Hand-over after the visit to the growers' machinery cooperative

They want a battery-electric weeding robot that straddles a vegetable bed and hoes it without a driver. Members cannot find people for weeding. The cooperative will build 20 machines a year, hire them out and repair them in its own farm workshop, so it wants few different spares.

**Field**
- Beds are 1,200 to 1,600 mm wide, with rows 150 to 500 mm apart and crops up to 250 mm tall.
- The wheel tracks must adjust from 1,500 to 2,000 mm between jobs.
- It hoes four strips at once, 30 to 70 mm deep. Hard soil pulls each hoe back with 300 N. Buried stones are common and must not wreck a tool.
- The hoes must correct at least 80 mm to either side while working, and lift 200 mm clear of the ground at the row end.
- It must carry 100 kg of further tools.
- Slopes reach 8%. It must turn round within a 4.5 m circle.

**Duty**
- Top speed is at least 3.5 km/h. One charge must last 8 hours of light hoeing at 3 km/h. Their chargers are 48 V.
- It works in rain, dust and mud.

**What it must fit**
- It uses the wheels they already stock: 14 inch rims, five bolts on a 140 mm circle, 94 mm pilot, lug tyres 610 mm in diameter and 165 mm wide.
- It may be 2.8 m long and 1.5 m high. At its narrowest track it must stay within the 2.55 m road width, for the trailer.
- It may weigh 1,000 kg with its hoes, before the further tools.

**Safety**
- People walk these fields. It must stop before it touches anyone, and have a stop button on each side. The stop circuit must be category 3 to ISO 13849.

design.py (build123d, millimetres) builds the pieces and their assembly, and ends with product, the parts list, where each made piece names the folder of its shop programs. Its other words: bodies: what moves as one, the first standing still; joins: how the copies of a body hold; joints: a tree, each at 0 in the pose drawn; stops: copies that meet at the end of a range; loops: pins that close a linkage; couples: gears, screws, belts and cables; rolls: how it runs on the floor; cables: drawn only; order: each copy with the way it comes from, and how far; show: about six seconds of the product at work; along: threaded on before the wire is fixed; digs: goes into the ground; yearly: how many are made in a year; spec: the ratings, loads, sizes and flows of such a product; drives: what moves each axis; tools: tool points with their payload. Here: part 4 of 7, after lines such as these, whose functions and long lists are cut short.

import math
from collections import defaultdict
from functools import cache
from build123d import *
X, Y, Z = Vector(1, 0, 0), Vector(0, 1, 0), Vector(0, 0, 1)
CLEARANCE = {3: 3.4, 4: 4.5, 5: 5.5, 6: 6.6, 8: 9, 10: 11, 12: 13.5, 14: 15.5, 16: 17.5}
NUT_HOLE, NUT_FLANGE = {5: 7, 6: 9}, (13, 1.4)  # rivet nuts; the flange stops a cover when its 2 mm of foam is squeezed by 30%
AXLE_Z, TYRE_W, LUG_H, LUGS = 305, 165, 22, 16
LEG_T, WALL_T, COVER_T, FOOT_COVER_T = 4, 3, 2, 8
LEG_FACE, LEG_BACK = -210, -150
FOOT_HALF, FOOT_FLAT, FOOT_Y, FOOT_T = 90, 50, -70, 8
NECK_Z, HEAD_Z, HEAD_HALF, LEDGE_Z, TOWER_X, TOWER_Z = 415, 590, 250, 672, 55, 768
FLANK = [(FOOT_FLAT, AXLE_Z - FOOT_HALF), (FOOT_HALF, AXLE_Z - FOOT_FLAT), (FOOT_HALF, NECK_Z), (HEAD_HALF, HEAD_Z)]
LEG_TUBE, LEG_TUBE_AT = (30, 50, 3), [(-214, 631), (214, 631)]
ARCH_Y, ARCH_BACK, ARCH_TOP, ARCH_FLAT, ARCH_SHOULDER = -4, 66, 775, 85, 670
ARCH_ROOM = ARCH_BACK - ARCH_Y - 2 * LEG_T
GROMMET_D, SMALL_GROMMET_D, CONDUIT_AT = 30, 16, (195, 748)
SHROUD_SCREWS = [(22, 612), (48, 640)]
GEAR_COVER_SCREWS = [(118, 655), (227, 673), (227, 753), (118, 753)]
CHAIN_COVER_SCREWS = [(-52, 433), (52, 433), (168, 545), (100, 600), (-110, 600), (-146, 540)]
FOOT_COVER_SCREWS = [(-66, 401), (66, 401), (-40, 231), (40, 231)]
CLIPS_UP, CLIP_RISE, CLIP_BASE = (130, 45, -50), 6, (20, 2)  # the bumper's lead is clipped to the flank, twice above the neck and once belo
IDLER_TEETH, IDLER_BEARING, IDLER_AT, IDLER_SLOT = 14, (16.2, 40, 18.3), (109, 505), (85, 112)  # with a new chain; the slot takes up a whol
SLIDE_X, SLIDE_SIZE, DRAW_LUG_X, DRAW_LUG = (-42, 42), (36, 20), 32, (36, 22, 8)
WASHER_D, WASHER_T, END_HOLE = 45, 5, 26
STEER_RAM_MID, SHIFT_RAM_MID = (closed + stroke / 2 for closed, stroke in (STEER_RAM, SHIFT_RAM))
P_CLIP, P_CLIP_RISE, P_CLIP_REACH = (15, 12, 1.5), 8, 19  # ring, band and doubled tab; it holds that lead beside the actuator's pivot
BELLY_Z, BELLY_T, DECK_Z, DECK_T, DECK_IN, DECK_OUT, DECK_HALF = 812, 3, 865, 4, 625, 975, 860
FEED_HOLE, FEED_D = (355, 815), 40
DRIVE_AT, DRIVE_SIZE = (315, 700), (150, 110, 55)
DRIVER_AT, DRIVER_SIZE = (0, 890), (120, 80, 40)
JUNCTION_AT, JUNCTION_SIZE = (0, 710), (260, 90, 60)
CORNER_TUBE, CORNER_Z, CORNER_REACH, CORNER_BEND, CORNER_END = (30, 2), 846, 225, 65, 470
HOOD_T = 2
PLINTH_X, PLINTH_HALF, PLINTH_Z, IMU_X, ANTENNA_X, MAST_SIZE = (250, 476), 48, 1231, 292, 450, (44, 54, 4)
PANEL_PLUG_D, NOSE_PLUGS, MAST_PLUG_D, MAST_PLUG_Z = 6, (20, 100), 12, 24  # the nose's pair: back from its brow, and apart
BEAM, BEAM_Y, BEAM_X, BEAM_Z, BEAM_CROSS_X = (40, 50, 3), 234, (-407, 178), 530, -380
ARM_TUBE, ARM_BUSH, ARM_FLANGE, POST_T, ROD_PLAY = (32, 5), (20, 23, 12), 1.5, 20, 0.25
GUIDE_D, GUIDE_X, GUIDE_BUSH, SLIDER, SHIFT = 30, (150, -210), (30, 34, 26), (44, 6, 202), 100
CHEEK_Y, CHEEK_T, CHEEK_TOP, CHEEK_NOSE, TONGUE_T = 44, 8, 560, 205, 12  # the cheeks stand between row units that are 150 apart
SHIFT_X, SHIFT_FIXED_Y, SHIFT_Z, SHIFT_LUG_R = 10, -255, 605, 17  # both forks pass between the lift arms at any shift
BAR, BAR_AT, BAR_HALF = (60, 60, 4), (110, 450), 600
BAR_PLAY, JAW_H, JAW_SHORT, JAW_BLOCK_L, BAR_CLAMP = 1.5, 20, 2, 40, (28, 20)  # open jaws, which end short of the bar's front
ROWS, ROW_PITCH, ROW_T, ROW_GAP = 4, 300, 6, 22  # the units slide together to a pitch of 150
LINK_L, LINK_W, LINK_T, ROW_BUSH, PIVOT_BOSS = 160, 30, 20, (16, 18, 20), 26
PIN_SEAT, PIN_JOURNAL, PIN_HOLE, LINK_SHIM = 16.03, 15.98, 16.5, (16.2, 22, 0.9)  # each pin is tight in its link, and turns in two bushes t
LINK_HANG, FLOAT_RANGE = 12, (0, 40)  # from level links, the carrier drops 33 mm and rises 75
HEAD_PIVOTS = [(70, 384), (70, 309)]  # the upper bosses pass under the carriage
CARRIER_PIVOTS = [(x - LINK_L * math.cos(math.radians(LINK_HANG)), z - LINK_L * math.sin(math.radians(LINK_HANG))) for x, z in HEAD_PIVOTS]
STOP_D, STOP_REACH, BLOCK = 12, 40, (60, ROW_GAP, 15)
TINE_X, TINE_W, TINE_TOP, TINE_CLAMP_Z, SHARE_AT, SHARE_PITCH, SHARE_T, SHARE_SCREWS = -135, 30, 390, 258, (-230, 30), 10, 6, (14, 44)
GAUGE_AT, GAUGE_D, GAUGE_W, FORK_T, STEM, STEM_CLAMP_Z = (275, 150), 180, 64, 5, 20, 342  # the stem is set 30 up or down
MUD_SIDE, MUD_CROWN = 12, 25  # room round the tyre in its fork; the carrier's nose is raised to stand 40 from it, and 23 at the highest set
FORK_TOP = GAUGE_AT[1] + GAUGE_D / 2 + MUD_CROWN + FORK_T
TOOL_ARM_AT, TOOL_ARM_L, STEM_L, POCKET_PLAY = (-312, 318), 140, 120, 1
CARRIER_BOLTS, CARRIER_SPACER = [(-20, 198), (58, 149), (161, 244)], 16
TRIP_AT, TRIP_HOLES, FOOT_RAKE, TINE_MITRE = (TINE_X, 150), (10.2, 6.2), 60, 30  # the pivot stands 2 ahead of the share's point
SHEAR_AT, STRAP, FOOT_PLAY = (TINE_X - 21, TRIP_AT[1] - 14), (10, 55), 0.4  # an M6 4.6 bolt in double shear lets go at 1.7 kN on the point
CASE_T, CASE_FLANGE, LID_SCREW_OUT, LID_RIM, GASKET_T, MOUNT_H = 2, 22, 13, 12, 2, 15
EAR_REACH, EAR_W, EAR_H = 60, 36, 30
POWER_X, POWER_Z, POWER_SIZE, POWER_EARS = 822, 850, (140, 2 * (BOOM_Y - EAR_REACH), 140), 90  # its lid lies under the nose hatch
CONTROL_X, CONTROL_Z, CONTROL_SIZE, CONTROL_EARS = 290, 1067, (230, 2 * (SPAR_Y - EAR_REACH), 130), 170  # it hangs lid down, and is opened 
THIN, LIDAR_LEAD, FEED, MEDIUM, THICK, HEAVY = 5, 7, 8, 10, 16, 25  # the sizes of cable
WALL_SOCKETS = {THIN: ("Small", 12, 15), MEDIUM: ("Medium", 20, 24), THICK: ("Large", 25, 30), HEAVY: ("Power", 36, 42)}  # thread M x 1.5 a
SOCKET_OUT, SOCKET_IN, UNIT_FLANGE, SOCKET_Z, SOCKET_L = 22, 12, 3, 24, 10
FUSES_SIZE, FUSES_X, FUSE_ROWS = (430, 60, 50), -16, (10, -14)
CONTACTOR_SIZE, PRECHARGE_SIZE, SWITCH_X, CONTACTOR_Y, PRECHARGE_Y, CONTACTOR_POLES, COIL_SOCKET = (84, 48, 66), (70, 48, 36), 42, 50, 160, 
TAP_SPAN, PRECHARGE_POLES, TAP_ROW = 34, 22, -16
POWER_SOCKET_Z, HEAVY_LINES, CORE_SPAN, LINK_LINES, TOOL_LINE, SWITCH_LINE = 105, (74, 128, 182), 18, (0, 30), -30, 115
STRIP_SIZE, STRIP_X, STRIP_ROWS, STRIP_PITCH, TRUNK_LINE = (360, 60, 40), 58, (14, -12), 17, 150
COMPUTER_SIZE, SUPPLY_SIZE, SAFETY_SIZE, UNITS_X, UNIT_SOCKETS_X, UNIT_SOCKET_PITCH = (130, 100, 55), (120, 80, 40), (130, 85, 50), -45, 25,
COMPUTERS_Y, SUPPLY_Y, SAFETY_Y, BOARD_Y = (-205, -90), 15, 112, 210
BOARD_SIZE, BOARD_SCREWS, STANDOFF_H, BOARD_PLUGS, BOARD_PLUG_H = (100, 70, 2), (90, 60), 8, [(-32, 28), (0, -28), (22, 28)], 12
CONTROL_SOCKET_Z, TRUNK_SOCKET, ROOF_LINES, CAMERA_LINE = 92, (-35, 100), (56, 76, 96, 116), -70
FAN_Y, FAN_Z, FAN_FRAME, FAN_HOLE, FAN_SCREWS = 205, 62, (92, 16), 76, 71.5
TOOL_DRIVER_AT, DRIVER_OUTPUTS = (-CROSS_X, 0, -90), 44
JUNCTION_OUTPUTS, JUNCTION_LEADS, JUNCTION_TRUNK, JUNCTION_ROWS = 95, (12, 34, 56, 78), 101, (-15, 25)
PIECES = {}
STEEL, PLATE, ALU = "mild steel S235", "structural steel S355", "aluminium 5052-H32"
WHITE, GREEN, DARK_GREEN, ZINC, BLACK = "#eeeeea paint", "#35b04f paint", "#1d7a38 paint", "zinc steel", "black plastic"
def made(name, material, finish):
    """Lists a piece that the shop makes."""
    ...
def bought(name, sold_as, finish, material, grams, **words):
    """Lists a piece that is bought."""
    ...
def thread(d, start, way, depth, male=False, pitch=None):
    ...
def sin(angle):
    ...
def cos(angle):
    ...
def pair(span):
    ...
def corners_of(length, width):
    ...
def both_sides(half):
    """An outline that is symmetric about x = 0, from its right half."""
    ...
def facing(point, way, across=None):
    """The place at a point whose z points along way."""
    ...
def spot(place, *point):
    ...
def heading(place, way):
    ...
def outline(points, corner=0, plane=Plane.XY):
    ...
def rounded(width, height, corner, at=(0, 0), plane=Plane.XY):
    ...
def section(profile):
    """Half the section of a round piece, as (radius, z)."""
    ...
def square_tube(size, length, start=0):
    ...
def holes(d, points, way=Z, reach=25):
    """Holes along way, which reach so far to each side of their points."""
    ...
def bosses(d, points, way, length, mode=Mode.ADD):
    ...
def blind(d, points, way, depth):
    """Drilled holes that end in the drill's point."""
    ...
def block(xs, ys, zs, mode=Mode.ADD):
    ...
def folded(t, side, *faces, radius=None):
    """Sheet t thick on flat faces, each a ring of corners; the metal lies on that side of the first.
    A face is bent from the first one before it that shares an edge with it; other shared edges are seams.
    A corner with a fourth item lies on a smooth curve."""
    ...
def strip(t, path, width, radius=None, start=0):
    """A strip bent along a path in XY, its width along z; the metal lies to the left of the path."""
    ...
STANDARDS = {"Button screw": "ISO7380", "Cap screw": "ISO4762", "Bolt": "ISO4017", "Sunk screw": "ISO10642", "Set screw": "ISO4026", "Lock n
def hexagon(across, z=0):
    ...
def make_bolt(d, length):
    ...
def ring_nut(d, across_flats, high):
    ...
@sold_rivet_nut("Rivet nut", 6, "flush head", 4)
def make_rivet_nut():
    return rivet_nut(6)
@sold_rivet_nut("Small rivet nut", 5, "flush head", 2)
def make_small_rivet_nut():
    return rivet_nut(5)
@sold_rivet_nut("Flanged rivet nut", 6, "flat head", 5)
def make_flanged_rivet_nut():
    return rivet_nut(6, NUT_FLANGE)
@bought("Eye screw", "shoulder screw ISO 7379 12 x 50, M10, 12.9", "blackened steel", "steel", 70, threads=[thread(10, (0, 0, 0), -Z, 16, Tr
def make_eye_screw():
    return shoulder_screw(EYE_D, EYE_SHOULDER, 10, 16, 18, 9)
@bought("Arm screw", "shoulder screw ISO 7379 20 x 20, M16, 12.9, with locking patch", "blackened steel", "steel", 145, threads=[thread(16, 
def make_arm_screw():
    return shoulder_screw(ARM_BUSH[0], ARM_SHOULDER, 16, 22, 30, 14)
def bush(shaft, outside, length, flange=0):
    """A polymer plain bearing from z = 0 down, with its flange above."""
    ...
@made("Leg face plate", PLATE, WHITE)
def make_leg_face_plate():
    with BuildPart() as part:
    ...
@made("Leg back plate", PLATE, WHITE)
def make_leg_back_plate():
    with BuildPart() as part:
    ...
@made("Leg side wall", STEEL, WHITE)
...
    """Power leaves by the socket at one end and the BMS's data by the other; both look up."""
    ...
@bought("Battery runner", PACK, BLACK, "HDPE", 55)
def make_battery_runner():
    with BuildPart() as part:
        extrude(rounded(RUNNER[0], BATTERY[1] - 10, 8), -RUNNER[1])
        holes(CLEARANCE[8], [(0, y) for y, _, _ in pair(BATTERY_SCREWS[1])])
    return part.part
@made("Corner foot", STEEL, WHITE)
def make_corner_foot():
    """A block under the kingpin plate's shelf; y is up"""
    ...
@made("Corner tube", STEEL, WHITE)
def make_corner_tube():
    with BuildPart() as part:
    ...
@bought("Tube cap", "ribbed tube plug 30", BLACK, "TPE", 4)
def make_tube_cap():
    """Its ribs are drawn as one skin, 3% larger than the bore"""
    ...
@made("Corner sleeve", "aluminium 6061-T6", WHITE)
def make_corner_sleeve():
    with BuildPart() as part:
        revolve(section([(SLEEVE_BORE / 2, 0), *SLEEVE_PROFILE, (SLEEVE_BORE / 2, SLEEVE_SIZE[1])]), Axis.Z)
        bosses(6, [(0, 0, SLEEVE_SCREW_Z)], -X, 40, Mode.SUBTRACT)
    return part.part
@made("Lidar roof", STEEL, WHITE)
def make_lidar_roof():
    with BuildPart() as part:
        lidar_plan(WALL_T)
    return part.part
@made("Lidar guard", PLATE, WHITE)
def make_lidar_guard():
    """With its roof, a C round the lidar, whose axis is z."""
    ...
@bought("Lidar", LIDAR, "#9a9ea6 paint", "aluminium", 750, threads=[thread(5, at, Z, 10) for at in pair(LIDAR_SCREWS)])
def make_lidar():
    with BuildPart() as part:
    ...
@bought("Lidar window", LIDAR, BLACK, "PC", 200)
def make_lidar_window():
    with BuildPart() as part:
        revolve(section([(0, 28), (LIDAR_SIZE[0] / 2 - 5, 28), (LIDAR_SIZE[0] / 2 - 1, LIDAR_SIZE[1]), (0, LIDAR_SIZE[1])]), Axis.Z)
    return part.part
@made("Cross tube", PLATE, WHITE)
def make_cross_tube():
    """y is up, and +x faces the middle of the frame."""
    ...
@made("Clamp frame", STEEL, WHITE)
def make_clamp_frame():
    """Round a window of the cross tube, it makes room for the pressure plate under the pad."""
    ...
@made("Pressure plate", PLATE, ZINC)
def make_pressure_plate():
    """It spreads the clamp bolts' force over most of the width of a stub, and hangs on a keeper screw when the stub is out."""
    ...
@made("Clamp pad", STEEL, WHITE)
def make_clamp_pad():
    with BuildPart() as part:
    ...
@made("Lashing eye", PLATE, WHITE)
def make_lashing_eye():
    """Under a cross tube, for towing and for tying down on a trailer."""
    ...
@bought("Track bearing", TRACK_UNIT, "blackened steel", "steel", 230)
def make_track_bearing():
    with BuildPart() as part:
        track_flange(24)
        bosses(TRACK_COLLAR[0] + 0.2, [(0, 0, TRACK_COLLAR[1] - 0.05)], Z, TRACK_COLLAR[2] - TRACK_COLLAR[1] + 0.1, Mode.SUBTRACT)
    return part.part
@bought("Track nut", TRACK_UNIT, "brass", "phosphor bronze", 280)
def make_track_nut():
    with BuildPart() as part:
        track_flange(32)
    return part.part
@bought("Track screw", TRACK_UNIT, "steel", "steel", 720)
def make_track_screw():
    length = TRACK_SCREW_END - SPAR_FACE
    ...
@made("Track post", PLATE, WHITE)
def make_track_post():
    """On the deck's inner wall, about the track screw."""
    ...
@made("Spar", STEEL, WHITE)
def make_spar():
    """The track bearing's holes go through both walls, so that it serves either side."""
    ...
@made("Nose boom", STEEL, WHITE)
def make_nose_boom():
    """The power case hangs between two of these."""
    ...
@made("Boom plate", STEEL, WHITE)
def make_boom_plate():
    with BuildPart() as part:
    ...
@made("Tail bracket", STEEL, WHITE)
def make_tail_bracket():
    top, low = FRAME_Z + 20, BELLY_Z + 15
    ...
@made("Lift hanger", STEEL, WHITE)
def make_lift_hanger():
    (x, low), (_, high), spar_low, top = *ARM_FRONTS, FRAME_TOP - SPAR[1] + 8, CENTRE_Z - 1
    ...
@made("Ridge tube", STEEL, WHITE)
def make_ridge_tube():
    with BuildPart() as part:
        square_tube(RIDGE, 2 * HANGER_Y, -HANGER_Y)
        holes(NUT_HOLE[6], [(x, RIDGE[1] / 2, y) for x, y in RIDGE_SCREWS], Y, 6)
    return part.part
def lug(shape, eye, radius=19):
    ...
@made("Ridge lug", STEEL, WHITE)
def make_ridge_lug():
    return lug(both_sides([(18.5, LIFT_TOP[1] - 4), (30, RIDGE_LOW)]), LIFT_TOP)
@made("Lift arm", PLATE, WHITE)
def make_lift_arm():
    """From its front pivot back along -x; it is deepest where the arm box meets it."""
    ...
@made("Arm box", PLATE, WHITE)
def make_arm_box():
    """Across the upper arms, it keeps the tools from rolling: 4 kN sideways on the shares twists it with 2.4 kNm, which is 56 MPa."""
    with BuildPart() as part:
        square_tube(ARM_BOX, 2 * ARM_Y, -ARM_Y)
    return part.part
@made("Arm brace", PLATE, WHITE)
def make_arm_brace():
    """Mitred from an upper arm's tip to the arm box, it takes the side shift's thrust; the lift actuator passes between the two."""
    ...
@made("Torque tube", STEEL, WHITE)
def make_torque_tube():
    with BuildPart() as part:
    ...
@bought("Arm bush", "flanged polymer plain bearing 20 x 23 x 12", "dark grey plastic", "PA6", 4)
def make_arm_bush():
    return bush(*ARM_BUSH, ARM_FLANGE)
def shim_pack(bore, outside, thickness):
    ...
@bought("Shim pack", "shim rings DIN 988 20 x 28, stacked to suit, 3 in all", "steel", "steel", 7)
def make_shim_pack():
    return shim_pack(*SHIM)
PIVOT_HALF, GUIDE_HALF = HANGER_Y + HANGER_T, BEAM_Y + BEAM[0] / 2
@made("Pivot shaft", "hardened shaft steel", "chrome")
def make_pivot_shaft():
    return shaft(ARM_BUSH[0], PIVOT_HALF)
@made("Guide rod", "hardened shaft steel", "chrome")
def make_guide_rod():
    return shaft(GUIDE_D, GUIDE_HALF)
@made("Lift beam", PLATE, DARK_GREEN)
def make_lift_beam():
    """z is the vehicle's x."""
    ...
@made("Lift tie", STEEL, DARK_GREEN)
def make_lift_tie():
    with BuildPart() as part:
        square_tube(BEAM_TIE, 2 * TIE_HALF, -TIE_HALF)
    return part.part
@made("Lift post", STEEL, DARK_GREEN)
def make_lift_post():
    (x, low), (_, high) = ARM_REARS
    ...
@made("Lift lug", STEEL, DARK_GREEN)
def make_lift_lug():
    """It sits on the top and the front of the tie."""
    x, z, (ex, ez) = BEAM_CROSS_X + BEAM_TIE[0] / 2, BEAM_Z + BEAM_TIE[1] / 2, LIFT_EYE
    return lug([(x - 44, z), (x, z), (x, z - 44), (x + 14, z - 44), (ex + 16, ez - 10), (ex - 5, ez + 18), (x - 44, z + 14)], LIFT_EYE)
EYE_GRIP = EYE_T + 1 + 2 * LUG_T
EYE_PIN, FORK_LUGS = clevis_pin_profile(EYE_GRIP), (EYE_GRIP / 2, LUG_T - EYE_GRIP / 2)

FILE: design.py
@made("Eye pin", "alloy steel 42CrMo4", ZINC)
def make_eye_pin():
    """In double shear through a fork and an actuator's eye: the side shift's 4 kN bend its plain shank with 125 MPa."""
    with BuildPart() as part:
        revolve(section([(0, EYE_PIN[0][1]), *EYE_PIN, (0, EYE_PIN[-1][1])]), Axis.Z)
    return part.part


GUIDE_SEAT = GUIDE_BUSH[2] + 3


@made("Slider", STEEL, DARK_GREEN)
def make_slider():
    with BuildPart() as part:
        bosses(SLIDER[0], [(0, 0, -SLIDER[2] / 2)], Z, SLIDER[2])
        holes(SLIDER[0] - 2 * SLIDER[1], [(0, 0)], reach=SLIDER[2])
        for i in (-1, 1):
            blind(GUIDE_BUSH[1], [(0, 0, i * SLIDER[2] / 2)], Z * -i, GUIDE_SEAT)
    return part.part


@bought("Guide bush", "flanged polymer plain bearing 30 x 34 x 26, dry-running, for dirt", "dark grey plastic", "PA6", 9)
def make_guide_bush():
    return bush(*GUIDE_BUSH, ARM_FLANGE)


BUFFER_L = BEAM_Y - BEAM[0] / 2 - SHIFT - SLIDER[2] / 2 - ARM_FLANGE


@bought("Shift buffer", "rubber buffer ring 30 x 44 x 11.5", "black rubber", "rubber NR", 9)
def make_shift_buffer():
    with BuildPart() as part:
        bosses(SLIDER[0], [(0, 0, 0)], Z, BUFFER_L)
        holes(0.97 * GUIDE_D, [(0, 0)])
    return part.part


BAR_BACK, BAR_FRONT = (BAR_AT[0] + i * BAR[0] / 2 for i in (-1, 1))
JAW_X, JAW_HALF = BAR_FRONT - JAW_SHORT, (BAR[1] + BAR_PLAY) / 2
JAW_BOLTS = 2 * JAW_HALF + JAW_H
HEAD_JAW_Z, CARRIAGE_JAW_Z = (BAR_AT[1] + i * BAR_PLAY / 2 for i in (-1, 1))  # a row unit hangs on the bar, and the bar lies in the carriage


def jaws(z):
    """The part of an outline that holds the bar, from under the lower jaw to the top of the upper."""
    lower = [(JAW_X, -JAW_HALF - JAW_H), (JAW_X, -JAW_HALF), (BAR_BACK, -JAW_HALF)]
    return [(x, z + up) for x, up in lower + [(x, -up) for x, up in reversed(lower)]]


@made("Carriage cheek", STEEL, DARK_GREEN)
def make_carriage_cheek():
    rear, front, jaw = GUIDE_X[1] - 32, GUIDE_X[0] + 28, jaws(CARRIAGE_JAW_Z)
    nose = [(CHEEK_NOSE, jaw[-1][1] + 6), (CHEEK_NOSE, BEAM_Z), (front, BEAM_Z + 10), (front, CHEEK_TOP)]
    with BuildPart() as part:
        extrude(outline([(rear, BEAM_Z - 32), (-40, BEAM_Z - 42), (SADDLE_BACK - 4, jaw[0][1]), *jaw, *nose, (rear, CHEEK_TOP)], 5), CHEEK_T)
        holes(SLIDER[0] + 0.3, [(x, BEAM_Z) for x in GUIDE_X])
    return part.part


SADDLE_BACK, SADDLE_T = BAR_BACK - 26, 20


@made("Bar saddle", PLATE, DARK_GREEN)
def make_bar_saddle():
    """It lines a cheek's jaws, and takes the bolts of a bar clamp."""
    jaw = jaws(CARRIAGE_JAW_Z)
    with BuildPart() as part:
        extrude(outline([(SADDLE_BACK, jaw[0][1]), *jaw, (SADDLE_BACK, jaw[-1][1])], 3), SADDLE_T)
        blind(10, [(JAW_X, CARRIAGE_JAW_Z + z, SADDLE_T / 2) for z, _, _ in pair(JAW_BOLTS)], -X, 25)
    return part.part


@made("Bar clamp", PLATE, DARK_GREEN)
def make_bar_clamp():
    """Its two bolts draw the bar into a pair of jaws."""
    with BuildPart() as part:
        extrude(rounded(JAW_BOLTS + JAW_H, BAR_CLAMP[0], 6), BAR_CLAMP[1])
        holes(CLEARANCE[10], pair(JAW_BOLTS))
    return part.part


SHIFT_PIN_Y = SHIFT_FIXED_Y + SHIFT_RAM_MID


@made("Shift tongue", PLATE, DARK_GREEN)
def make_shift_tongue():
    """Over both cheeks, it reaches out to the fork of the shift actuator's rod."""
    start, end = -CHEEK_Y - CHEEK_T - 8, SHIFT_PIN_Y + SHIFT_LUG_R + 2
    with BuildPart() as part:
        extrude(rounded(80, end - start, 6, (0, (start + end) / 2)), TONGUE_T)
    return part.part


@made("Carriage lug", PLATE, DARK_GREEN)
def make_carriage_lug():
    """Two stand on the tongue; drawn as (y, z) about the pin."""
    r, foot = SHIFT_LUG_R, CHEEK_TOP + TONGUE_T - SHIFT_Z
    return lug([(-r - 5, foot), (r - 3, foot), (r - 1, 0), (1 - r, 0)], (0, 0), r)

@made("Beam lug", PLATE, DARK_GREEN)
def make_beam_lug():
    """Two sit on the top and the outer side of the right lift beam; drawn as (y, z) about the pin."""
    r, side, top = SHIFT_LUG_R, -GUIDE_HALF - SHIFT_FIXED_Y, BEAM_Z + BEAM[1] / 2 - SHIFT_Z
    inner, low = side + BEAM[0] - 2 * BEAM[2], top - BEAM[1] + 2 * BEAM[2]
    return lug([(side - 10, low), (side, low), (side, top), (inner, top), (inner, top + 8), (r, top + 18), (r - 1, 0), (1 - r, 0), (1 - r, top)], (0, 0), r)


@made("Toolbar", PLATE, DARK_GREEN)
def make_toolbar():
    """Four bolts free it with its units, for another implement or, on the widest track, the same tube 1,540 long."""
    with BuildPart() as part:
        square_tube(BAR, 2 * BAR_HALF, -BAR_HALF)
    return part.part


@bought("Bar cap", "ribbed tube plug 60 x 60", BLACK, "TPE", 22)
def make_bar_cap():
    return square_plug(BAR, 4, 16)


CAMERA_KNEE, CAMERA_SCREWS, CAMERA_REACH = (CHEEK_NOSE + 30, BEAM_Z - 8), 46, 42
CAMERA_PLACE = facing((CAMERA_KNEE[0], 0, CAMERA_KNEE[1]), (1, 0, -1), Y) * Pos(0, CAMERA_REACH, WALL_T)


@made("Camera bracket", STEEL, DARK_GREEN)
def make_camera_bracket():
    """Between the noses of the cheeks, so that the middle of the bar is free for a row unit."""
    x, z = CAMERA_KNEE
    with BuildPart() as part:
        add(Plane.XZ * strip(WALL_T, [(x + 46, z + 46), (x, z), (GUIDE_X[0] + SLIDER[0] / 2 + 3, z)], 2 * CHEEK_Y, start=-CHEEK_Y))
        holes(CLEARANCE[5], [spot(CAMERA_PLACE, at) for at in pair(CAMERA_SCREWS)], heading(CAMERA_PLACE, Z), 5)
        holes(16, [CAMERA_PLACE.position], heading(CAMERA_PLACE, Z), 5)
    return part.part


@bought("Row camera", "row camera 12 V 4 W, Ethernet, IP67", BLACK, "aluminium", 320, threads=[thread(5, at, Z, 10) for at in pair(CAMERA_SCREWS)])
def make_row_camera():
    with BuildPart() as part:
        wall_unit(64, 44, 34, 6, CAMERA_SCREWS, 12)
        bosses(32, [(0, 0, 34)], Z, 14)
        bosses(26, [(0, 0, 48)], -Z, 3, Mode.SUBTRACT)
    return part.part


# ---- Row unit: plates are drawn as (x, z) of the vehicle
STOPS_AT = [tuple(spot(Pos(HEAD_PIVOTS[0]) * Rot(0, 0, LINK_HANG - end), -STOP_REACH, i * (LINK_W + STOP_D) / 2, 0))[:2] for i, end in zip((-1, 1), FLOAT_RANGE)]

ROW_GRIP = ROW_GAP + 2 * ROW_T


@made("Head plate", STEEL, DARK_GREEN)
def make_head_plate():
    jaw = jaws(HEAD_JAW_Z)
    with BuildPart() as part:
        extrude(outline([*jaw, (62, jaw[-1][1]), (28, 452), (18, 350), (50, 300), (62, 290), (78, 290), (89, 300), (112, jaw[0][1])], 5), ROW_T)
        holes(PIN_HOLE, HEAD_PIVOTS)
        holes(STOP_D + 0.2, STOPS_AT)
    return part.part


@made("Jaw block", STEEL, DARK_GREEN)
def make_jaw_block():
    """Between the jaws of two head plates, back along -x from their ends; turned round in a carrier, it takes the tool arm's bolt."""
    with BuildPart() as part:
        Box(JAW_BLOCK_L, ROW_GAP, JAW_H, align=(Align.MAX, Align.CENTER, Align.CENTER))
        blind(10, [(0, 0, 0)], -X, 25)
    return part.part


@made("Link stop", STEEL, DARK_GREEN)
def make_link_stop():
    """One under the upper link and one over it end the float; they also tie the two head plates together."""
    with BuildPart() as part:
        bosses(STOP_D, [(0, 0, -ROW_GRIP / 2)], Z, ROW_GRIP)
    return part.part


@made("Clamp block", STEEL, DARK_GREEN)
def make_clamp_block():
    with BuildPart() as part:
        Box(*BLOCK, align=(Align.CENTER, Align.CENTER, Align.MIN))
        holes(12, [(0, 0)])
    return part.part


@made("Row link", PLATE, DARK_GREEN)
def make_row_link():
    with BuildPart() as part:
        with BuildSketch():
            SlotCenterPoint((-LINK_L / 2, 0), (0, 0), LINK_W)
        extrude(amount=LINK_T / 2, both=True)
        holes(ROW_BUSH[0], [(0, 0), (-LINK_L, 0)])
    return part.part


@made("Pivot boss", STEEL, DARK_GREEN)
def make_pivot_boss():
    """Outside a head or carrier plate, which is the shoulder for its bush; each pair is reamed in line after welding."""
    with BuildPart() as part:
        bosses(PIVOT_BOSS, [(0, 0, 0)], Z, ROW_BUSH[2])
        holes(ROW_BUSH[1], [(0, 0)])
    return part.part


@bought("Link bush", "polymer plain bearing 16 x 18 x 20, dry-running, for dirt", "dark grey plastic", "PA6", 1.6)
def make_link_bush():
    return bush(*ROW_BUSH)


@bought("Link shim", "bronze shim rings DIN 988 16 x 22, stacked to suit, 0.9 in all", "brass", "phosphor bronze", 1.4)
def make_link_shim():
    return shim_pack(*LINK_SHIM)


PIN_HALF, PIN_CHAMFER = ROW_GRIP / 2 + ROW_BUSH[2], 1


@made("Link pin", "alloy steel 42CrMo4", "chrome")
def make_link_pin():
    """200 N sideways on the share press it into its bushes with 2 MPa."""
    with BuildPart() as part:
        bosses(PIN_JOURNAL, [(0, 0, -PIN_HALF)], Z, 2 * PIN_HALF)
        chamfer(part.edges().filter_by(GeomType.CIRCLE), PIN_CHAMFER)
        bosses(PIN_SEAT, [(0, 0, -LINK_T / 2)], Z, LINK_T)
    return part.part


@made("Carrier plate", STEEL, DARK_GREEN)
def make_carrier_plate():
    nose, low, high = GAUGE_AT[0] + 30, *(STEM_CLAMP_Z + i * (BLOCK[0] / 2 + 6) for i in (-1, 1))
    shape = [
        (-320, 290), (-165, 290), (-165, 222), (-100, 220), (60, 128), (174, 232), (222, low), (nose, low), (nose, high), (188, high),
        (186, 308), (149, 256), (55, 168), (-66, 254), (-66, 391), (-106, 391), (-120, 346), (-320, 346),
    ]
    with BuildPart() as part:
        extrude(outline(shape, 6), ROW_T)
        holes(PIN_HOLE, CARRIER_PIVOTS)
        holes(CLEARANCE[8], CARRIER_BOLTS)
        extrude(rounded(2 * STEM + 0.4, STEM + 0.4, 0.4, (TOOL_ARM_AT[0] - STEM / 2, TOOL_ARM_AT[1])), ROW_T, mode=Mode.SUBTRACT)  # open to the rear
    return part.part


@made("Carrier spacer", STEEL, ZINC)
def make_carrier_spacer():
    """Its bolt ties the two carrier plates together between tine and wheel."""
    with BuildPart() as part:
        bosses(CARRIER_SPACER, [(0, 0, -ROW_GAP / 2)], Z, ROW_GAP)
        holes(CLEARANCE[8], [(0, 0)])
    return part.part


@made("Tool arm", STEEL, DARK_GREEN)
def make_tool_arm():
    """It takes further tools behind the share; one bolt frees it to the rear, for a tall crop in narrow rows."""
    with BuildPart() as part:
        Box(STEM, STEM, TOOL_ARM_L)
        holes(CLEARANCE[10], [(0, 0, 0)], X)
    return part.part


SHARE_PLACE = Pos(SHARE_AT[0], 0, SHARE_AT[1]) * Rot(0, SHARE_PITCH, 0)
SHARE_HOLES = [(x, 0, 0) for x in SHARE_SCREWS]
TINE_END = TRIP_AT[1] + 21


@made("Tine", PLATE, "black paint")
def make_tine():
    """The shank, which slides in the carrier; its end is mitred to let the foot swing."""
    with BuildPart() as part:
        block((-TINE_W / 2, TINE_W / 2), (-STEM / 2, STEM / 2), (-TINE_W, TINE_TOP - TINE_END))
        split(bisect_by=Plane(origin=(0, 0, 0), z_dir=(sin(TINE_MITRE), 0, cos(TINE_MITRE))))
    return part.part


@made("Tine strap", PLATE, "black paint")
def make_tine_strap():
    """One is welded to each side of the shank; the pair is drilled in line, and carries the foot's pivot and its shear bolt."""
    half, top, (x, z) = TINE_W / 2, TRIP_AT[1] + STRAP[1], SHEAR_AT
    with BuildPart() as part:
        extrude(outline([(TINE_X - half, top), (TINE_X - half, TINE_END + 8), (x - 15, z + 4), (x - 6, z - 14), (TINE_X + half + 3, z - 2), (TINE_X + half, top)], 5), STRAP[0])
        for d, at in zip(TRIP_HOLES, (TRIP_AT, SHEAR_AT)):
            holes(d, [at])
    return part.part


@made("Tine foot", PLATE, "black paint")
def make_tine_foot():
    """It curves back from its pivot to the share. When a stone shears the small bolt it swings back about the large one, and the point
    rises from the first degree, 95 in all; that swing is listed as fixed"""
    neck = (-sin(FOOT_RAKE), -cos(FOOT_RAKE))
    back, front = ((TRIP_AT[0] + i * neck[1] * TINE_W / 2, TRIP_AT[1] - i * neck[0] * TINE_W / 2) for i in (1, -1))
    heel, toe, tip, instep = ((at.X, at.Z) for at in (spot(SHARE_PLACE, *point) for point in ((2, 0, 0), (64, 0, 0), (64, 0, 5), (47, 0, 23))))
    with BuildPart() as part:
        with BuildSketch(Plane.XZ):
            with BuildLine():
                TangentArc(back, front, tangent=(-neck[0], -neck[1]))
                TangentArc(back, heel, tangent=neck)
                Polyline(heel, toe, tip, instep)
                TangentArc(front, instep, tangent=neck)
            make_face()
        extrude(amount=(STEM - FOOT_PLAY) / 2, both=True)
        for d, (x, z) in zip(TRIP_HOLES, (TRIP_AT, SHEAR_AT)):
            holes(d, [(x, 0, z)], Y)
        blind(6, [spot(SHARE_PLACE, at) for at in SHARE_HOLES], heading(SHARE_PLACE, Z), 15)
    return part.part


@bought("Shear bolt", "hexagon screw ISO 4018 M6 x 50, grade 4.6", ZINC, "steel", 12, threads=[thread(6, (0, 0, 0), -Z, 50, True)])
def make_shear_bolt():
    return make_bolt(6, 50)


SHARE_EDGE, SHARE_BEVEL, SHARE_SINK = [(-5, -60), (95, 0), (-5, 60)], 25, 13.5


@made("Share", "wear steel 450 HB", "black paint")
def make_share():
    """A duckfoot with both leading edges bevelled; its underside is at z = 0."""
    with BuildPart() as part:
        extrude(outline([*SHARE_EDGE, (-22, 44), (0, 16), (0, -16), (-22, -44)]), SHARE_T)
        for a, b in zip(SHARE_EDGE, SHARE_EDGE[1:]):
            inward = Z.cross(Vector(b) - Vector(a)).normalized()
            split(bisect_by=Plane(origin=a, z_dir=inward * sin(SHARE_BEVEL) - Z * cos(SHARE_BEVEL)))
        with Locations(*[facing(at, -Z) for at in SHARE_HOLES]):
            CounterSinkHole(CLEARANCE[6] / 2, SHARE_SINK / 2, SHARE_T, 90)
    return part.part


FORK_HALF, FORK_W, FORK_FOOT = GAUGE_W / 2 + MUD_SIDE, 40, GAUGE_AT[1] - 20


@made("Wheel fork", STEEL, DARK_GREEN)
def make_wheel_fork():
    """Drawn as (y, z)."""
    side = FORK_HALF + FORK_T
    with BuildPart() as part:
        add(strip(FORK_T, both_sides([(side, FORK_FOOT), (side, FORK_TOP)]), FORK_W, start=-FORK_W / 2))
        holes(13, [(0, GAUGE_AT[1], 0)], X, side + 1)
    return part.part


@made("Wheel stem", STEEL, DARK_GREEN)
def make_wheel_stem():
    with BuildPart() as part:
        block((-STEM / 2, STEM / 2), (-STEM / 2, STEM / 2), (0, STEM_L))
    return part.part


GAUGE = "depth wheel 180 x 64 with unpressurised tyre and sealed ball bearings, bore 12, 88 over its spacers"


@bought("Depth wheel", GAUGE, "#262426 rubber", "rubber", 1100)
def make_depth_wheel():
    r, half = GAUGE_D / 2, GAUGE_W / 2
    with BuildPart() as part:
        revolve(section([(x, z) for z, x in both_sides([(half - 2, 10.05), (half - 2, 20), (8, 24), (8, 52), (half - 6, 56), (half, 68), (half - 2, r)])]), Axis.Z)
        fillet(part.edges().filter_by(GeomType.CIRCLE).group_by(SortBy.RADIUS)[-1], 14)
    return part.part


@bought("Depth wheel sleeve", GAUGE, "steel", "steel", 200)
def make_depth_wheel_sleeve():
    hub = GAUGE_W / 2 - 1.9
    with BuildPart() as part:
        revolve(section([(x, z) for z, x in both_sides([(FORK_HALF, 6.1), (FORK_HALF, 13), (hub, 13), (hub, 10)])]), Axis.Z)
    return part.part


# ---- Electrics
def flanged_unit(size, rear=(), front=(), top=(), fins=0):
    """A sealed unit with keyed sockets, given as (x, cable) on its -y and +y faces and as (x, y, cable) on top."""
    length, width, height = size
    with BuildPart() as part:
        extrude(rounded(length, width, 6), UNIT_FLANGE)
        extrude(rounded(length - 28, width - 1, 4), height - (6 if fins else 0))
        for k in range(fins):
            y = (width - 16) * (k / (fins - 1) - 0.5)
            block((18 - length / 2, length / 2 - 18), (y - 1.5, y + 1.5), (height - 6, height))
        for way, sockets in ((-1, rear), (1, front)):
            for x, cable in sockets:
                bosses(cable + 6, [(x, way * (width / 2 + SOCKET_L), SOCKET_Z)], Y * -way, SOCKET_L + 1)
        for x, y, cable in top:
            bosses(cable + 6, [(x, y, height + SOCKET_L)], -Z, SOCKET_L + 7)
        holes(CLEARANCE[5], unit_holes(size))
    return part.part


@bought("Junction box", "junction box IP67 with 48 V 100 A, 24 V, 12 V and brake buses, a fuse for each lead, CAN, Ethernet and two-channel stop ports", "grey plastic", "PA6", 1100)
def make_junction_box():
    top = [(x, JUNCTION_ROWS[0], THIN) for x in JUNCTION_LEADS] + [(JUNCTION_TRUNK, JUNCTION_ROWS[0], THICK)]
    top += [(-x, y, cable) for x, y, cable in top] + [(0, JUNCTION_ROWS[1], MEDIUM)]
    return flanged_unit(JUNCTION_SIZE, [(0, HEAVY)], both_sides([(JUNCTION_OUTPUTS, THICK)]), top)


@bought("Traction drive", "brushless servo drive 48 V, 30 A, 60 A peak, CANopen Safety with safely limited speed and safe direction, encoder input, brake switch with its own 24 V inlet, IP65", "aluminium", "aluminium", 1100)
def make_traction_drive():
    return flanged_unit(DRIVE_SIZE, [(0, THICK)], [(0, THICK)], [(0, 0, THIN)], 8)


@bought("Actuator driver", "two-channel DC motor driver 48 V, 2 x 12 A, CANopen, feedback inputs, IP65", "aluminium", "aluminium", 480)
def make_actuator_driver():
    return flanged_unit(DRIVER_SIZE, [], [(x, MEDIUM) for x, _, _ in pair(DRIVER_OUTPUTS)], [(0, 0, MEDIUM)], 6)


# The units in the cases have their sockets on top, toward the open lid
CORE_LINES = [i * line + core for i in (-1, 1) for line in HEAVY_LINES for core, _, _ in pair(CORE_SPAN)]
COIL_LINES = (-CONTACTOR_Y, CONTACTOR_Y, PRECHARGE_Y)


@bought("Fuse block", "block of four bus bars 48 V 250 A with bolted fuses, keyed sockets and terminals for coil and CAN wires, under a cover", BLACK, "PA6", 1700)
def make_fuse_block():
    outer = [(x, FUSE_ROWS[0], MEDIUM) for x in (*CORE_LINES, *LINK_LINES, TOOL_LINE)]
    return flanged_unit(FUSES_SIZE, top=outer + [(i * SWITCH_LINE, FUSE_ROWS[1], MEDIUM) for i in (-1, 1)] + [(x, FUSE_ROWS[1], THIN) for x in COIL_LINES])


@bought("Contactor", "sealed DC contactor 48 V 200 A with mirror contact and a tap terminal on each pole, coil 24 V 0.1 A with varistor", BLACK, "PA6", 430)
def make_contactor():
    poles, taps = [(x, 0, MEDIUM) for x, _, _ in pair(CONTACTOR_POLES)], [(x, TAP_ROW, FEED) for x, _, _ in pair(TAP_SPAN)]
    return flanged_unit(CONTACTOR_SIZE, top=[*poles, *taps, (0, COIL_SOCKET, THIN)])


@bought("Precharge unit", "precharge relay 48 V 10 A with resistor 22 ohm 50 W and 5 A fuse between two power terminals, coil 24 V", "aluminium", "aluminium", 160)
def make_precharge_unit():
    return flanged_unit(PRECHARGE_SIZE, top=[*[(x, TAP_ROW, FEED) for x, _, _ in pair(PRECHARGE_POLES)], (0, COIL_SOCKET, THIN)])


SUPPLY_LEADS = (MEDIUM, MEDIUM, MEDIUM)  # 12 V out, 48 V in, 24 V out
COMPUTER_LEADS = (THIN, THIN, FEED)  # aerial and CAN, Ethernet, 12 V
SAFETY_LEADS = (FEED, MEDIUM, MEDIUM)  # 24 V, then inputs and outputs
BOARD_LEADS = {1: THIN, 0: FEED, 2: FEED}  # by plug: relay coils and their read-back, 24 V, brakes


def unit_sockets(leads):
    return [(UNIT_SOCKETS_X, UNIT_SOCKET_PITCH * (k - (len(leads) - 1) / 2), d) for k, d in enumerate(leads)]


@bought("Logic supply", "DC-DC converter 48 V to 24 V 6 A and 12 V 12 A, with a keyed 20 A socket for its input and for each rail", "aluminium", "aluminium", 520)
def make_logic_supply():
    return flanged_unit(SUPPLY_SIZE, top=unit_sockets(SUPPLY_LEADS), fins=6)


@bought("Computer", "fanless computer 12 V 30 W with RTK receiver, 4G modem, CAN and four Ethernet ports", "black paint", "aluminium", 950)
def make_computer():
    return flanged_unit(COMPUTER_SIZE, top=unit_sockets(COMPUTER_LEADS), fins=9)


@bought("Safety controller", "safety controller 24 V 4 W, PL e: 32 inputs with test pulses or for OSSD, monitored reset, enabling and muting, 12 outputs 0.5 A with feedback, CANopen Safety", "#f0b814 plastic", "PA6", 620)
def make_safety_controller():
    return flanged_unit(SAFETY_SIZE, top=unit_sockets(SAFETY_LEADS))


CONTROL_ROW = [("Computer", COMPUTER_SIZE, y, COMPUTER_LEADS) for y in COMPUTERS_Y] + [("Logic supply", SUPPLY_SIZE, SUPPLY_Y, SUPPLY_LEADS), ("Safety controller", SAFETY_SIZE, SAFETY_Y, SAFETY_LEADS)]
STRIP_LEADS = [d for *_, leads in CONTROL_ROW for d in leads] + list(BOARD_LEADS.values())
STRIP_LINES, FAN_LINE = [(STRIP_PITCH * (k - (len(STRIP_LEADS) - 1) / 2), d) for k, d in enumerate(STRIP_LEADS)], -110
FRONT_LINES = [(-y, MEDIUM) for y in LINK_LINES] + [(y, THIN) for y in (*ROOF_LINES, CAMERA_LINE)]  # the case's y runs to the right


@bought("Terminal strip", "plug-in terminal strip on a rail, 120 ways, 48 V 20 A, with a fuse in each outgoing supply, Ethernet switch and coaxial couplers", "grey plastic", "PA6", 700)
def make_terminal_strip():
    outer = [(x, STRIP_ROWS[1], cable) for x, cable in (*FRONT_LINES, (FAN_LINE, THIN))]
    return flanged_unit(STRIP_SIZE, top=outer + [(x, STRIP_ROWS[0], cable) for x, cable in STRIP_LINES] + [(i * TRUNK_LINE, 0, THICK) for i in (-1, 1)])


FAN_DEPTH, FAN_HUB = 22, 30


@bought("Filter fan", "filter fan 24 V 2 W, 25 m3/h through its mat, IP54, for a 76 hole", "grey plastic", "ABS", 130)
def make_filter_fan():
    with BuildPart() as part:
        bosses(FAN_HOLE - 2, [(0, 0, 0)], -Z, FAN_DEPTH)
        holes(FAN_HOLE - 6, [(0, 0)], reach=FAN_DEPTH)
        bosses(FAN_HUB, [(0, 0, -2)], -Z, FAN_DEPTH - 2)
        with BuildSketch(Plane.XY.offset(-FAN_DEPTH)):
            with PolarLocations(0, 4, 0, 180):
                Rectangle(FAN_HOLE - 4, 3)
        extrude(amount=2)
        add(make_outlet_filter())
    return part.part


@bought("Outlet filter", "outlet filter with mat, IP54, for a 76 hole", "grey plastic", "ABS", 60)
def make_outlet_filter():
    """Louvres in front of the filter mat's pocket."""
    with BuildPart() as part:
        extrude(rounded(FAN_FRAME[0], FAN_FRAME[0], 6), FAN_FRAME[1])
        bosses(FAN_HOLE - 6, [(0, 0, 0)], Z, FAN_FRAME[1] - 3, Mode.SUBTRACT)
        with BuildSketch(Plane.XY.offset(FAN_FRAME[1])):
            with GridLocations(0, 8, 1, 7):
                SlotOverall(56, 5)
        extrude(amount=-4, mode=Mode.SUBTRACT)
        for x, y in corners_of(FAN_SCREWS, FAN_SCREWS):
            bosses(11, [(x, y, UNIT_FLANGE)], Z, FAN_FRAME[1], Mode.SUBTRACT)
        holes(CLEARANCE[5], corners_of(FAN_SCREWS, FAN_SCREWS))
    return part.part


BOARD_AT = (UNITS_X, BOARD_Y)
BOARD_POSTS = [(BOARD_AT[0] + x, BOARD_AT[1] + y) for x, y in corners_of(*BOARD_SCREWS)]


@made("Safety board", "FR4", "green plastic")
def make_safety_board():
    """Two force-guided relays, each on an output of the safety controller: one cuts the brakes' plus and the other their minus."""
    with BuildPart() as part:
        extrude(rounded(*BOARD_SIZE[:2], 3), BOARD_SIZE[2])
        holes(3.2, corners_of(*BOARD_SCREWS))
    return part.part


POWER_PLACE, CONTROL_PLACE = Pos(POWER_X, 0, POWER_Z), Pos(CONTROL_X, 0, CONTROL_Z) * Rot(180, 0, 0)
POWER_UNITS = [("Fuse block", FUSES_SIZE, (FUSES_X, 0, 90)), ("Precharge unit", PRECHARGE_SIZE, (SWITCH_X, PRECHARGE_Y, 90))]
POWER_UNITS += [("Contactor", CONTACTOR_SIZE, (SWITCH_X, i * CONTACTOR_Y, 90)) for i in (-1, 1)]
CONTROL_UNITS = [("Terminal strip", STRIP_SIZE, (STRIP_X, 0, 90))] + [(piece, size, (UNITS_X, y)) for piece, size, y, _ in CONTROL_ROW]
POWER_LINES = [(i * y, HEAVY) for i in (-1, 1) for y in HEAVY_LINES] + [(y, MEDIUM) for y in (*LINK_LINES, TOOL_LINE)]
POWER_SOCKETS = [(Vector(-POWER_SIZE[0] / 2, y, POWER_SOCKET_Z), -X, cable) for y, cable in POWER_LINES]
CONTROL_SOCKETS = [(Vector(CONTROL_SIZE[0] / 2, y, CONTROL_SOCKET_Z), X, cable) for y, cable in FRONT_LINES]
CONTROL_SOCKETS += [(Vector(TRUNK_SOCKET[0], i * CONTROL_SIZE[1] / 2, TRUNK_SOCKET[1]), Y * i, THICK) for i in (-1, 1)]
VENTS = {piece: facing((CONTROL_SIZE[0] / 2, i * FAN_Y, FAN_Z), X, Y) for piece, i in (("Filter fan", -1), ("Outlet filter", 1))}
VENT_NUTS = [spot(place, at) for place in VENTS.values() for at in corners_of(FAN_SCREWS, FAN_SCREWS)]


def lid_holes(size):
    x, y = size[0] / 2, size[1] / 2
    return [(i * (x + LID_SCREW_OUT), k * (y - 25)) for i in (-1, 1) for k in (-1, 0, 1)] + [(0, i * (y + LID_SCREW_OUT)) for i in (-1, 1)]


def sides_of(size, out=0):
    ring = [Vector(i * (size[0] / 2 + out), j * (size[1] / 2 + out)) for i, j in ((-1, -1), (1, -1), (1, 1), (-1, 1))]
    return ring, list(zip(ring, ring[1:] + ring[:1]))


def case(size, units, sockets):
    """An open box with a flange turned out along each wall; the mitred flanges back the gasket all round."""
    (ring, sides), up = sides_of(size), Z * (size[2] - CASE_T)
    flanges = [[a + up, b + up, d + up, c + up] for (a, b), (c, d) in zip(sides, sides_of(size, CASE_FLANGE)[1])]
    add(folded(CASE_T, Z, ring, *[[a, b, b + up, a + up] for a, b in sides], *flanges))
    holes(NUT_HOLE[5], [(*hole, 0) for _, unit, at in units for hole in unit_holes(unit, at)], reach=5)
    holes(NUT_HOLE[6], [(*at, size[2]) for at in lid_holes(size)], reach=5)
    for at, way, cable in sockets:
        holes(WALL_SOCKETS[cable][1] + 0.4, [at], way, 5)


def lid(size):
    """Its rim, turned down round the flange, keeps it flat between the screws."""
    ring, sides = sides_of(size, CASE_FLANGE + CASE_T)
    with BuildPart() as part:
        add(folded(CASE_T, Z, ring, *[[a, b, b - Z * LID_RIM, a - Z * LID_RIM] for a, b in sides]))
        holes(CLEARANCE[6], lid_holes(size), reach=5)
    return part.part


def case_gasket(size):
    with BuildPart() as part:
        extrude(rounded(size[0] + 2 * CASE_FLANGE + 2, size[1] + 2 * CASE_FLANGE + 2, CASE_FLANGE), GASKET_T)
        extrude(rounded(size[0] - 2 * CASE_T, size[1] - 2 * CASE_T, 5), GASKET_T, mode=Mode.SUBTRACT)
        holes(GASKET_HOLE, lid_holes(size))
    return part.part


@made("Power case", STEEL, "grey paint")
def make_power_case():
    with BuildPart() as part:
        case(POWER_SIZE, POWER_UNITS, POWER_SOCKETS)
    return part.part


@made("Control case", STEEL, "grey paint")
def make_control_case():
    """The fan's 25 m3/h carry off 85 W with a rise of 10 K."""
    with BuildPart() as part:
        case(CONTROL_SIZE, CONTROL_UNITS, CONTROL_SOCKETS)
        holes(4.2, BOARD_POSTS, reach=5)
        holes(FAN_HOLE, [place.position for place in VENTS.values()], X, 5)
        holes(NUT_HOLE[5], VENT_NUTS, X, 5)
    return part.part


@made("Case ear", STEEL, "grey paint")
def make_case_ear():
    """It runs along x from the case's wall to a rubber mount."""
    with BuildPart() as part:
        add(strip(WALL_T, [(0, EAR_H), (0, 0), (EAR_REACH + 14, 0)], EAR_W, start=-EAR_W / 2))
        holes(CLEARANCE[6], [(EAR_REACH, 0, 0)], Y, 5)
    return part.part


@made("Power lid", STEEL, "grey paint")
def make_power_lid():
    """It comes out through the nose hatch, and all its screws lie under the opening."""
    return lid(POWER_SIZE)


@made("Control lid", STEEL, "grey paint")
def make_control_lid():
    return lid(CONTROL_SIZE)


@made("Power gasket", "foam", "black rubber")
def make_power_gasket():
    return case_gasket(POWER_SIZE)


@made("Control gasket", "foam", "black rubber")
def make_control_gasket():
    return case_gasket(CONTROL_SIZE)


@bought("Rubber mount", "rubber mount 25 x 15, M6 stud and M6 tapped", "black rubber", "rubber NR", 18, threads=[thread(6, (0, 0, 0), -Z, 12, True), thread(6, (0, 0, MOUNT_H), -Z, 7)])
def make_rubber_mount():
    with BuildPart() as part:
        revolve(section([(0, -12), (3, -12), (3, 0), (12.5, 0), (12.5, MOUNT_H), (3, MOUNT_H), (3, MOUNT_H - 7), (0, MOUNT_H - 7)]), Axis.Z)
    return part.part


def wall_socket(cable):
    """A made-up lead plugs in outside; inside, its flying lead ends in a keyed plug that passes the hole."""
    _, d, flats = WALL_SOCKETS[cable]
    r = flats / 2 - 0.5
    with BuildPart() as part:
        revolve(section([(0, -SOCKET_IN), (d / 2, -SOCKET_IN), (d / 2, 0), (r, 0), (r, SOCKET_OUT - 6), (cable / 2 + 2, SOCKET_OUT), (0, SOCKET_OUT)]), Axis.Z)
        extrude(hexagon(flats), 4)
    return part.part


def sold_socket(cable, rating, grams):
    size, d, _ = WALL_SOCKETS[cable]
    return bought(f"{size} socket", f"keyed bulkhead connector M{d} x 1.5, {rating}, IP67, with flying lead", BLACK, "PA6", grams, threads=[thread(d, (0, 0, 0), -Z, SOCKET_IN, True, 1.5)])


def sold_socket_nut(cable, grams):
    size, d, _ = WALL_SOCKETS[cable]
    return bought(f"{size} socket nut", f"lock nut M{d} x 1.5 for a bulkhead connector", BLACK, "PA6", grams, threads=[thread(d, (0, 0, 0), Z, 5, pitch=1.5)])


@sold_socket(THIN, "for signal or coaxial cable", 9)
def make_small_socket():
    return wall_socket(THIN)


@sold_socket(MEDIUM, "12 ways, 20 A", 28)
def make_medium_socket():
    return wall_socket(MEDIUM)


@sold_socket(THICK, "hybrid, 32 ways and Ethernet, 16 A", 50)
def make_large_socket():
    return wall_socket(THICK)


@sold_socket(HEAVY, "two poles of 150 A and two pilots", 130)
def make_power_socket():
    return wall_socket(HEAVY)


@sold_socket_nut(THIN, 0.5)
def make_small_socket_nut():
    return ring_nut(*WALL_SOCKETS[THIN][1:], 5)


@sold_socket_nut(MEDIUM, 1)
def make_medium_socket_nut():
    return ring_nut(*WALL_SOCKETS[MEDIUM][1:], 5)


@sold_socket_nut(THICK, 1.6)
def make_large_socket_nut():
    return ring_nut(*WALL_SOCKETS[THICK][1:], 5)


@sold_socket_nut(HEAVY, 3)
def make_power_socket_nut():
    return ring_nut(*WALL_SOCKETS[HEAVY][1:], 5)


def grommet(d, wall, cable=0):
    bore = cable / 2 + 2 if cable else 0
    with BuildPart() as part:
        revolve(section([(bore, -wall - 3), *rubber_neck(d, wall), (d / 2 + 3, 0), (d / 2 + 3, 2), (bore, 2)]), Axis.Z)
    return part.part


@bought("Grommet", "push-in rubber grommet for a 30 hole, wall to 4", "black rubber", "rubber EPDM", 4)
def make_grommet():
    return grommet(GROMMET_D, DECK_T, THICK)


@bought("Large grommet", "push-in rubber grommet for a 40 hole, wall to 4", "black rubber", "rubber EPDM", 7)
def make_large_grommet():
    return grommet(FEED_D, DECK_T, HEAVY)


@bought("Small grommet", "push-in rubber grommet for a 16 hole, wall to 2", "black rubber", "rubber EPDM", 1)
def make_small_grommet():
    return grommet(SMALL_GROMMET_D, HOOD_T, THIN)


@bought("Panel plug", "rubber blanking plug for a 6 hole, wall to 2", "black rubber", "rubber EPDM", 0.3)
def make_panel_plug():
    return grommet(PANEL_PLUG_D, HOOD_T)


@bought("Mast plug", "rubber blanking plug for a 12 hole, wall to 4", "black rubber", "rubber EPDM", 1.5)
def make_mast_plug():
    return grommet(MAST_PLUG_D, MAST_SIZE[2])


@bought("Cable clip", "self-adhesive cable clip 20 x 20, for outdoors, cable to 6", BLACK, "PA6", 1.2)
def make_cable_clip():
    """The lead runs along x."""
    with BuildPart() as part:
        extrude(rounded(CLIP_BASE[0], CLIP_BASE[0], 3), CLIP_BASE[1])
        bosses(THIN + 4, [(-4, 0, CLIP_RISE)], X, 8)
        holes(THIN + 1, [(0, 0, CLIP_RISE)], X)
    return part.part


@bought("P-clip", "rubber-lined P-clip for 10 mm cable, band 12, hole for M5", ZINC, "steel", 6)
def make_p_clip():
    """The lead runs along x, and the screw stands toward +y."""
    ring, band, tab = P_CLIP
    with BuildPart() as part:
        extrude(rounded(band, P_CLIP_REACH + band / 2, 2, (0, (P_CLIP_REACH + band / 2) / 2)), tab)
        bosses(ring, [(-band / 2, 0, P_CLIP_RISE)], X, band)
        holes(MEDIUM, [(0, 0, P_CLIP_RISE)], X)
        holes(CLEARANCE[5], [(0, P_CLIP_REACH)])
    return part.part


TUBE_LEAD = CORNER_TUBE[0] / 2 + LIDAR_LEAD / 2 + 0.5


@bought("Cable tie", "cable tie 4.8 x 150", BLACK, "PA6", 1)
def make_cable_tie():
    """Round a corner tube and the lead on its +x side."""
    with BuildPart() as part:
        for wall, mode in ((1.2, Mode.ADD), (0, Mode.SUBTRACT)):
            big, small = CORNER_TUBE[0] / 2 + wall, LIDAR_LEAD / 2 + 0.5 + wall
            angle = math.degrees(math.acos((big - small) / TUBE_LEAD))
            a, b = (big * cos(angle), big * sin(angle)), (TUBE_LEAD + small * cos(angle), small * sin(angle))
            with BuildSketch():
                with BuildLine():
                    ThreePointArc(a, (-big, 0), (a[0], -a[1]))
                    ThreePointArc(b, (TUBE_LEAD + small, 0), (b[0], -b[1]))
                    Line(a, b)
                    Line((a[0], -a[1]), (b[0], -b[1]))
                make_face()
            extrude(amount=2.4, both=True, mode=mode)
    return part.part


# ---- Putting it together
PLACES, BODIES = defaultdict(list), defaultdict(list, frame=[])
JOINS, JOINTS, LOOPS, COUPLES, STOPS, DRIVES, WHEELS, CABLES = [], [], [], [], [], [], [], []

def standard(kind, d, length=None):
    """Lists a standard fastener, and gives its name."""
    size = str(d) if kind == "E-clip" else f"M{d}x{length}" if length else f"M{d}"
    PIECES[f"{kind} {size}"] = {"bought": f"{STANDARDS[kind]} {size}", "finish": ZINC}
    return f"{kind} {size}"


def upright(y, x=0, z=0):
    """Stands up a plate that is drawn as (x, z); its thickness runs from y toward -y."""
    return Pos(x, y, z) * Plane.XZ.location


class Bench:
    """A sub-assembly. Copies are placed in its frame, and noted in the order in which they go in."""

    def __init__(self, name, body, frame=Location(), order=None):
        self.name, self.body, self.frame, self.order = name, body, frame, [] if order is None else order

    def view(self, place=Location(), body=None):
        """The same sub-assembly, seen from another place or for another body."""
        return Bench(self.name, body or self.body, self.frame * place, self.order)

    def aside(self, name, body=None, place=Location()):
        return Bench(f"{self.name} {name}", body or self.body, self.frame * place)

    def at(self, *point):
        return [round(v, 3) for v in spot(self.frame, *point)]

    def way(self, way):
        return [round(v, 5) for v in heading(self.frame, Vector(way))]

    def copy(self, piece, place=Location(), body=None):
        PLACES[piece].append(self.frame * place)
        name = f"{piece}-{len(PLACES[piece])}"
        BODIES[body or self.body].append(name)
        return name

    def step(self, names, way=Z, travel=300):
        """way is a direction, a list of moves from the place outward, or a word for what has no way in."""
        if isinstance(way, str):
            self.order.append({"put": names, "in_place": way})
        elif isinstance(way, list):
            self.order.append({"put": names, "path": [self.way(move) for move in way]})
        else:
            self.order.append({"put": names, "from": self.way(way.normalized()), "travel": travel} if self.order else {"put": names})
        return names

    def put(self, piece, place=Location(), way=Z, travel=300, body=None, **joins):
        (name,) = self.step([self.copy(piece, place, body)], way, travel)
        JOINS.extend([name, other, kind] for kind, others in joins.items() for other in others)
        return name

    def unit(self, parts, place=Location(), way=Z, travel=300):
        """The parts of one bought unit, each with its body."""
        return self.step([self.copy(piece, place, body) for piece, body in parts.items()], way, travel)

    def screws(self, piece, points, way, travel=60):
        """Their heads bear at the points and look along way."""
        return self.step([self.copy(piece, facing(point, way)) for point in points], way, travel)

    def nuts(self, sheet, points, way, piece="Rivet nut"):
        """Rivet nuts, which are set in the coated sheet."""
        JOINS.extend([nut, sheet, "crimp"] for nut in self.screws(piece, points, way, 30))

    def mount(self, group, way=Z, travel=300):
        self.order.append({"group": group.name, "steps": group.order})
        self.step([f"@{group.name}"], way, travel)

    def joint(self, name, kind, on, moves, at, axis, **words):
        JOINTS.append({"name": name, "type": kind, "on": on, "moves": moves, "at": self.at(at), "axis": self.way(axis), **words})

    def loop(self, between, at, axis):
        LOOPS.append({"between": between, "at": self.at(at), "axis": self.way(axis)})


def button(d, length):
    return standard("Button screw", d, length)


def cap(d, length):
    return standard("Cap screw", d, length)


def bolt(d, length):
    return standard("Bolt", d, length)


def retain(bench, point, way):
    """An end washer with its bolt."""
    bench.put("End washer", facing(point, way), way, 60)
    bench.screws(bolt(12, 25), [Vector(point) + way * WASHER_T], way)


def clamp_screw(bench, piece, d, face, tip, way):
    """A screw through a tapped block, with its jam nut on the block's face and its tip on the work."""
    bench.screws(standard("Jam nut", d), face, way, 30)
    return bench.screws(piece, [Vector(at) + way * tip for at in face], way)


def fit_cups(bench, piece, places, housing):
    """The cups of a pair of tapered bearings go into their housing by themselves."""
    for place in places:
        bench.put(f"{piece} cup", place, heading(place, -Z), 80, press=[housing])


def pin(bench, point, way=Y, clip_from=-X):
    """An eye pin, pushed along way through the fork about point, with its clip."""
    half = way * EYE_GRIP / 2
    bench.put("Eye pin", facing(Vector(point) - half, -way), -way, 60)
    bench.put(standard("E-clip", 9), facing(Vector(point) + half + way * 0.32, way, -clip_from), clip_from, 25)


def actuator(bench, name, piece, fixed, moving, place, length, way):
    """A linear actuator between two eyes, with the joints by which it swings and strokes."""
    case, rod = bench.copy(piece, place, f"{name} actuator"), bench.copy(f"{piece} rod", place * Pos(length, 0, 0), f"{name} rod")
    bench.step([case, rod], way, 400)
    bench.joint(f"{name} actuator swing", "hinge", fixed, f"{name} actuator", place.position, heading(place, Z))
    bench.joint(f"{name} actuator stroke", "slide", f"{name} actuator", f"{name} rod", spot(place, length, 0, 0), heading(place, X))
    bench.loop([f"{name} rod", moving], spot(place, length, 0, 0), heading(place, Z))
    return [case, rod]


# ---- Leg
def on_flank(hand, up):
    """A place on the middle of a leg's side wall, so far up its slope from the neck; x runs along the wall."""
    neck, head = (Vector(hand * x, (LEG_FACE + LEG_BACK) / 2, z) for x, z in FLANK[2:])
    along = (head - neck).normalized() if up > 0 else Z
    return facing(neck + along * up, Y.cross(along) * hand, along)


def weld_leg(leg, hand):
    """It gives the side walls by their ends of the leg. The grommet takes the hole toward the machine's middle."""
    box, arch = Pos(0, (LEG_FACE + LEG_BACK) / 2, 0), Pos(0, ARCH_Y + LEG_T + ARCH_ROOM / 2, 0)
    back = leg.put("Leg back plate", upright(LEG_BACK))
    flanks = {hand: leg.put("Leg side wall", box * Rot(0, 0, turn) * upright(0), -Y, weld=[back]) for hand, turn in ((1, 0), (-1, 180))}
    walls = [*flanks.values(), leg.put("Leg top wall", box * upright(0), -Y, weld=[back])]
    face = leg.put("Leg face plate", upright(LEG_FACE + LEG_T), -Y, weld=walls)
    feet = [leg.put("Foot wall", upright(FOOT_Y - FOOT_T, 0, AXLE_Z) * Rot(0, 0, turn), Y, weld=[back]) for turn in (0, 180)]
    leg.put("Foot plate", upright(FOOT_Y, 0, AXLE_Z), Y, weld=feet)
    leg.put("Draw lug", facing((DRAW_LUG_X, LEG_BACK, IDLER_AT[1]), X, -Z), Y, 60, weld=[back])
    tubes = [leg.put("Leg tube", upright(ARCH_BACK, *at), Y, weld=[back, face]) for at in LEG_TUBE_AT]
    plate = leg.put("Arch plate", upright(ARCH_Y + LEG_T), Y, weld=tubes)
    walls = [leg.put("Arch under wall", arch * upright(0), Y, weld=[plate])]
    walls += [leg.put("Arch top wall", arch * Rot(0, 0, turn) * upright(0), Y, weld=[plate]) for turn in (0, 180)]
    inner = leg.put("Arch back plate", upright(ARCH_BACK), Y, weld=tubes + walls)
    leg.put("Crown plate", Pos(0, 0, ARCH_TOP), weld=[plate, inner])
    leg.nuts(face, [(x, LEG_FACE, z) for x, z in GEAR_COVER_SCREWS + CHAIN_COVER_SCREWS + FOOT_COVER_SCREWS], -Y, "Flanged rivet nut")
    for i, wall in zip((1, -1), walls[1:]):
        leg.nuts(wall, [(i * HEAD_HALF, y, z) for y, z in SHROUD_SCREWS], X * i)
    leg.put("Grommet", facing((-hand * CONDUIT_AT[0], ARCH_BACK, CONDUIT_AT[1]), Y), Y, 40, press=[inner])
    return flanks


def on_axle(y, way=Y):
    return facing((0, y, AXLE_Z), way, X)
